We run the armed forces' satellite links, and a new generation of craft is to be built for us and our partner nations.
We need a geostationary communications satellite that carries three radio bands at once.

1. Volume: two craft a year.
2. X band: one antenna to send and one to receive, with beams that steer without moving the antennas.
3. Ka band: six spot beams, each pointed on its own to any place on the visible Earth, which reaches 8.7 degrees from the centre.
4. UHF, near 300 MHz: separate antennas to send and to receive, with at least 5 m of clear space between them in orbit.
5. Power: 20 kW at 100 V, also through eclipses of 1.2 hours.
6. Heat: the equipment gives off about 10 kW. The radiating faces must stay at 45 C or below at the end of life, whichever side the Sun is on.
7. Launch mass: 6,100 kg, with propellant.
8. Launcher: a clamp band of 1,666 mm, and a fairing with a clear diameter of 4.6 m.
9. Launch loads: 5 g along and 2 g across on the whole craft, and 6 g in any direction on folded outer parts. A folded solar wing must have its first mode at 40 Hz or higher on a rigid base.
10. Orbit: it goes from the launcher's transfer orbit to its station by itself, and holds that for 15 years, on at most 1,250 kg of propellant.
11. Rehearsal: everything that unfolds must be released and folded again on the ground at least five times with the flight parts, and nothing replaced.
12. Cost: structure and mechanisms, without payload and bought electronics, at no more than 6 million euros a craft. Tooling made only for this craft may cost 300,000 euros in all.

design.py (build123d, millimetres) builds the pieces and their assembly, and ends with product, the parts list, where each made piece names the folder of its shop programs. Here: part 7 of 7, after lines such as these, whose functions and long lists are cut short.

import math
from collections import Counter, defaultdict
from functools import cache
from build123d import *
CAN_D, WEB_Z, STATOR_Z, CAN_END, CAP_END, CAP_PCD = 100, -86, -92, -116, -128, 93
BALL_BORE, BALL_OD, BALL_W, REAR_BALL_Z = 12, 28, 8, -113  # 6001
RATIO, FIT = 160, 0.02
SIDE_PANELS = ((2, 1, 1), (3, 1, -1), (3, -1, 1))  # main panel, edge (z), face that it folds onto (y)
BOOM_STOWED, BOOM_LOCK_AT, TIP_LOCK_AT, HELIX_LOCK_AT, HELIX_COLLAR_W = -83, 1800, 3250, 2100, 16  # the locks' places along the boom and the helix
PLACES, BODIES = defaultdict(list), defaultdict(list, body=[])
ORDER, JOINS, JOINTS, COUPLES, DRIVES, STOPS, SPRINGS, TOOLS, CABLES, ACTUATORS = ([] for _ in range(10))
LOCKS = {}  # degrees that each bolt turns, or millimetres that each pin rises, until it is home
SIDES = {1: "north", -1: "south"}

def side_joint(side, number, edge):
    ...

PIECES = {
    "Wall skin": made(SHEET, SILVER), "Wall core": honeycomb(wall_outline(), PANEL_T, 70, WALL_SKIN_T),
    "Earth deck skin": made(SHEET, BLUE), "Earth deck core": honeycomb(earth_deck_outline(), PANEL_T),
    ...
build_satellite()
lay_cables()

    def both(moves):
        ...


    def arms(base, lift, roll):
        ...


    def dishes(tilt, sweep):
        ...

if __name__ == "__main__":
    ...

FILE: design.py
    flaps = [side_joint(side, number, edge) for side in SIDES for number, edge, _ in SIDE_PANELS]
    product = {
        "name": "SpainSat NG geostationary communications satellite",
        "yearly": 2,
        "pieces": {**{name: piece if "bought" in piece else {"folder": name.lower().replace(" ", "_"), **piece} for name, piece in PIECES.items()},
                   **{name: {"bought": name.split(",")[0].replace("Screw", "ISO4762")} for name in PLACES if name.startswith("Screw")}},
        "bodies": dict(BODIES),
        "joins": JOINS,
        # For launch 26 powered bolts clamp the folded parts: eight for each wing, two each for the pallet, the round antenna, the boom and the helix, and one for each arm.
        # Snubbers bear between the panels of a wing's stack, and a pin holds each dish, so that no gimbal takes the launch through its gears.
        # A side panel lies between two main panels; its stepper keeps it folded against its springs until the wing is open.
        "joints": JOINTS, "couples": COUPLES, "stops": STOPS, "springs": SPRINGS,
        # The drives are sized for orbit, where nothing has weight: inertia, harness and thrust ask 6 N m at most, and a wing's springs 32 N m of its root.
        # On the ground they can't lift their links, and each link hangs in a rig
        "drives": DRIVES, "tools": TOOLS,
        # Rails:  100 V, 200 A  wings > slip rings > power conditioners, which a tie of 60 A joins; the batteries carry it through eclipses
        #          28 V,  20 A  from each conditioner to its drive box (8 A at most), the computer, the sensors, the valves, the pump, and the locks (3 A) and pin pullers, one at a time
        #           5 V, 0.1 A  made on each driver card, for its logic
        #         350 V,  14 A  from each thruster supply to either thruster of its arm
        # Each of the 12 rotary actuators (0.6 A), 4 wing steppers (1 A) and 18 gimbal and side panel steppers (0.3 A) has its own channel on a driver card: two bridges, limited to 1.4 A.
        # The same cable brings its resolver, encoder or potentiometer back to the card, whose data cable takes that to the flight computer; a wing's resolver has a plug of its own.
        # The wheels, the arrays and the payload units take 100 V and hold their own drivers; the computer and the xenon regulator take 28 V.
        # Wheel commands, star trackers, Sun and Earth sensors and cold gas valves go to the computers, which two data links join.
        # There are no brakes and no stop button: detent torque and gearing hold each axis, and the conditioner's latching limiters cut a drive box off.
        "cables": CABLES, "order": ORDER,
        "tolerances": {"Rotor shaft": {"general": "ISO 2768-mK", "features": [{"at": [(BALL_BORE + FIT / 2) / 2, 0, z], "size": "js6"} for z in (WEB_Z + BALL_W / 2, REAR_BALL_Z - BALL_W / 2)]}},
        # It flies free; the ring is held only on the assembly stand and on the launcher, whose adapter is a tall one: the walls' tails and the folded wings reach 1.2 m past it
        "stands": False, "balances": True, "mounted": ["Launcher ring-1"],
        "show": [
            {"move": {"north wing": 60, "south wing": 60, **arms(0, 90, 0), **dishes(9, -9), **{f"wheel {n}": 720 for n in range(1, 5)}}, "seconds": 1},
            {"move": {**both({"wing": 120}), **arms(-95, 90, 24), **dishes(-9, 9)}, "seconds": 0.7},
            {"move": arms(-95, 20, 24), "seconds": 0.6},  # keeping station: each arm's firing jet is in line with the centre of mass
            {"move": {**both({"wing": 180}), **arms(-95, 90, 24), **dishes(0, 0)}, "seconds": 0.6},
            {"move": {**dict.fromkeys(flaps, 180), **arms(0, 90, 0), "pallet": 90, "boom root": -40, "boom tip": -270}, "seconds": 1},
            {"move": {**both({"root": 90}), **arms(0, 0, 0), "round antenna": 90, "boom root": BOOM_STOWED}, "seconds": 1.4},
            {"move": LOCKS, "seconds": 0.3},  # ready for launch
            {"move": dict.fromkeys(LOCKS, 0), "seconds": 0.3},
            {"move": {**both({"root": 0}), "round antenna": 0, "boom root": -40}, "seconds": 1.4},
            {"move": {**dict.fromkeys(flaps, 0), "pallet": 0, "boom root": 0, "boom tip": 0}, "seconds": 1},
            {"move": both({"wing": 0}), "seconds": 0.8},
        ],
        # Launch mass, of which the harness, about 250 kg, is not among the pieces; bus voltage and power; the longest eclipse
        "spec": {"grams": 6100000, "volts": 100, "watts": 20000, "run_hours": 1.2},
    }
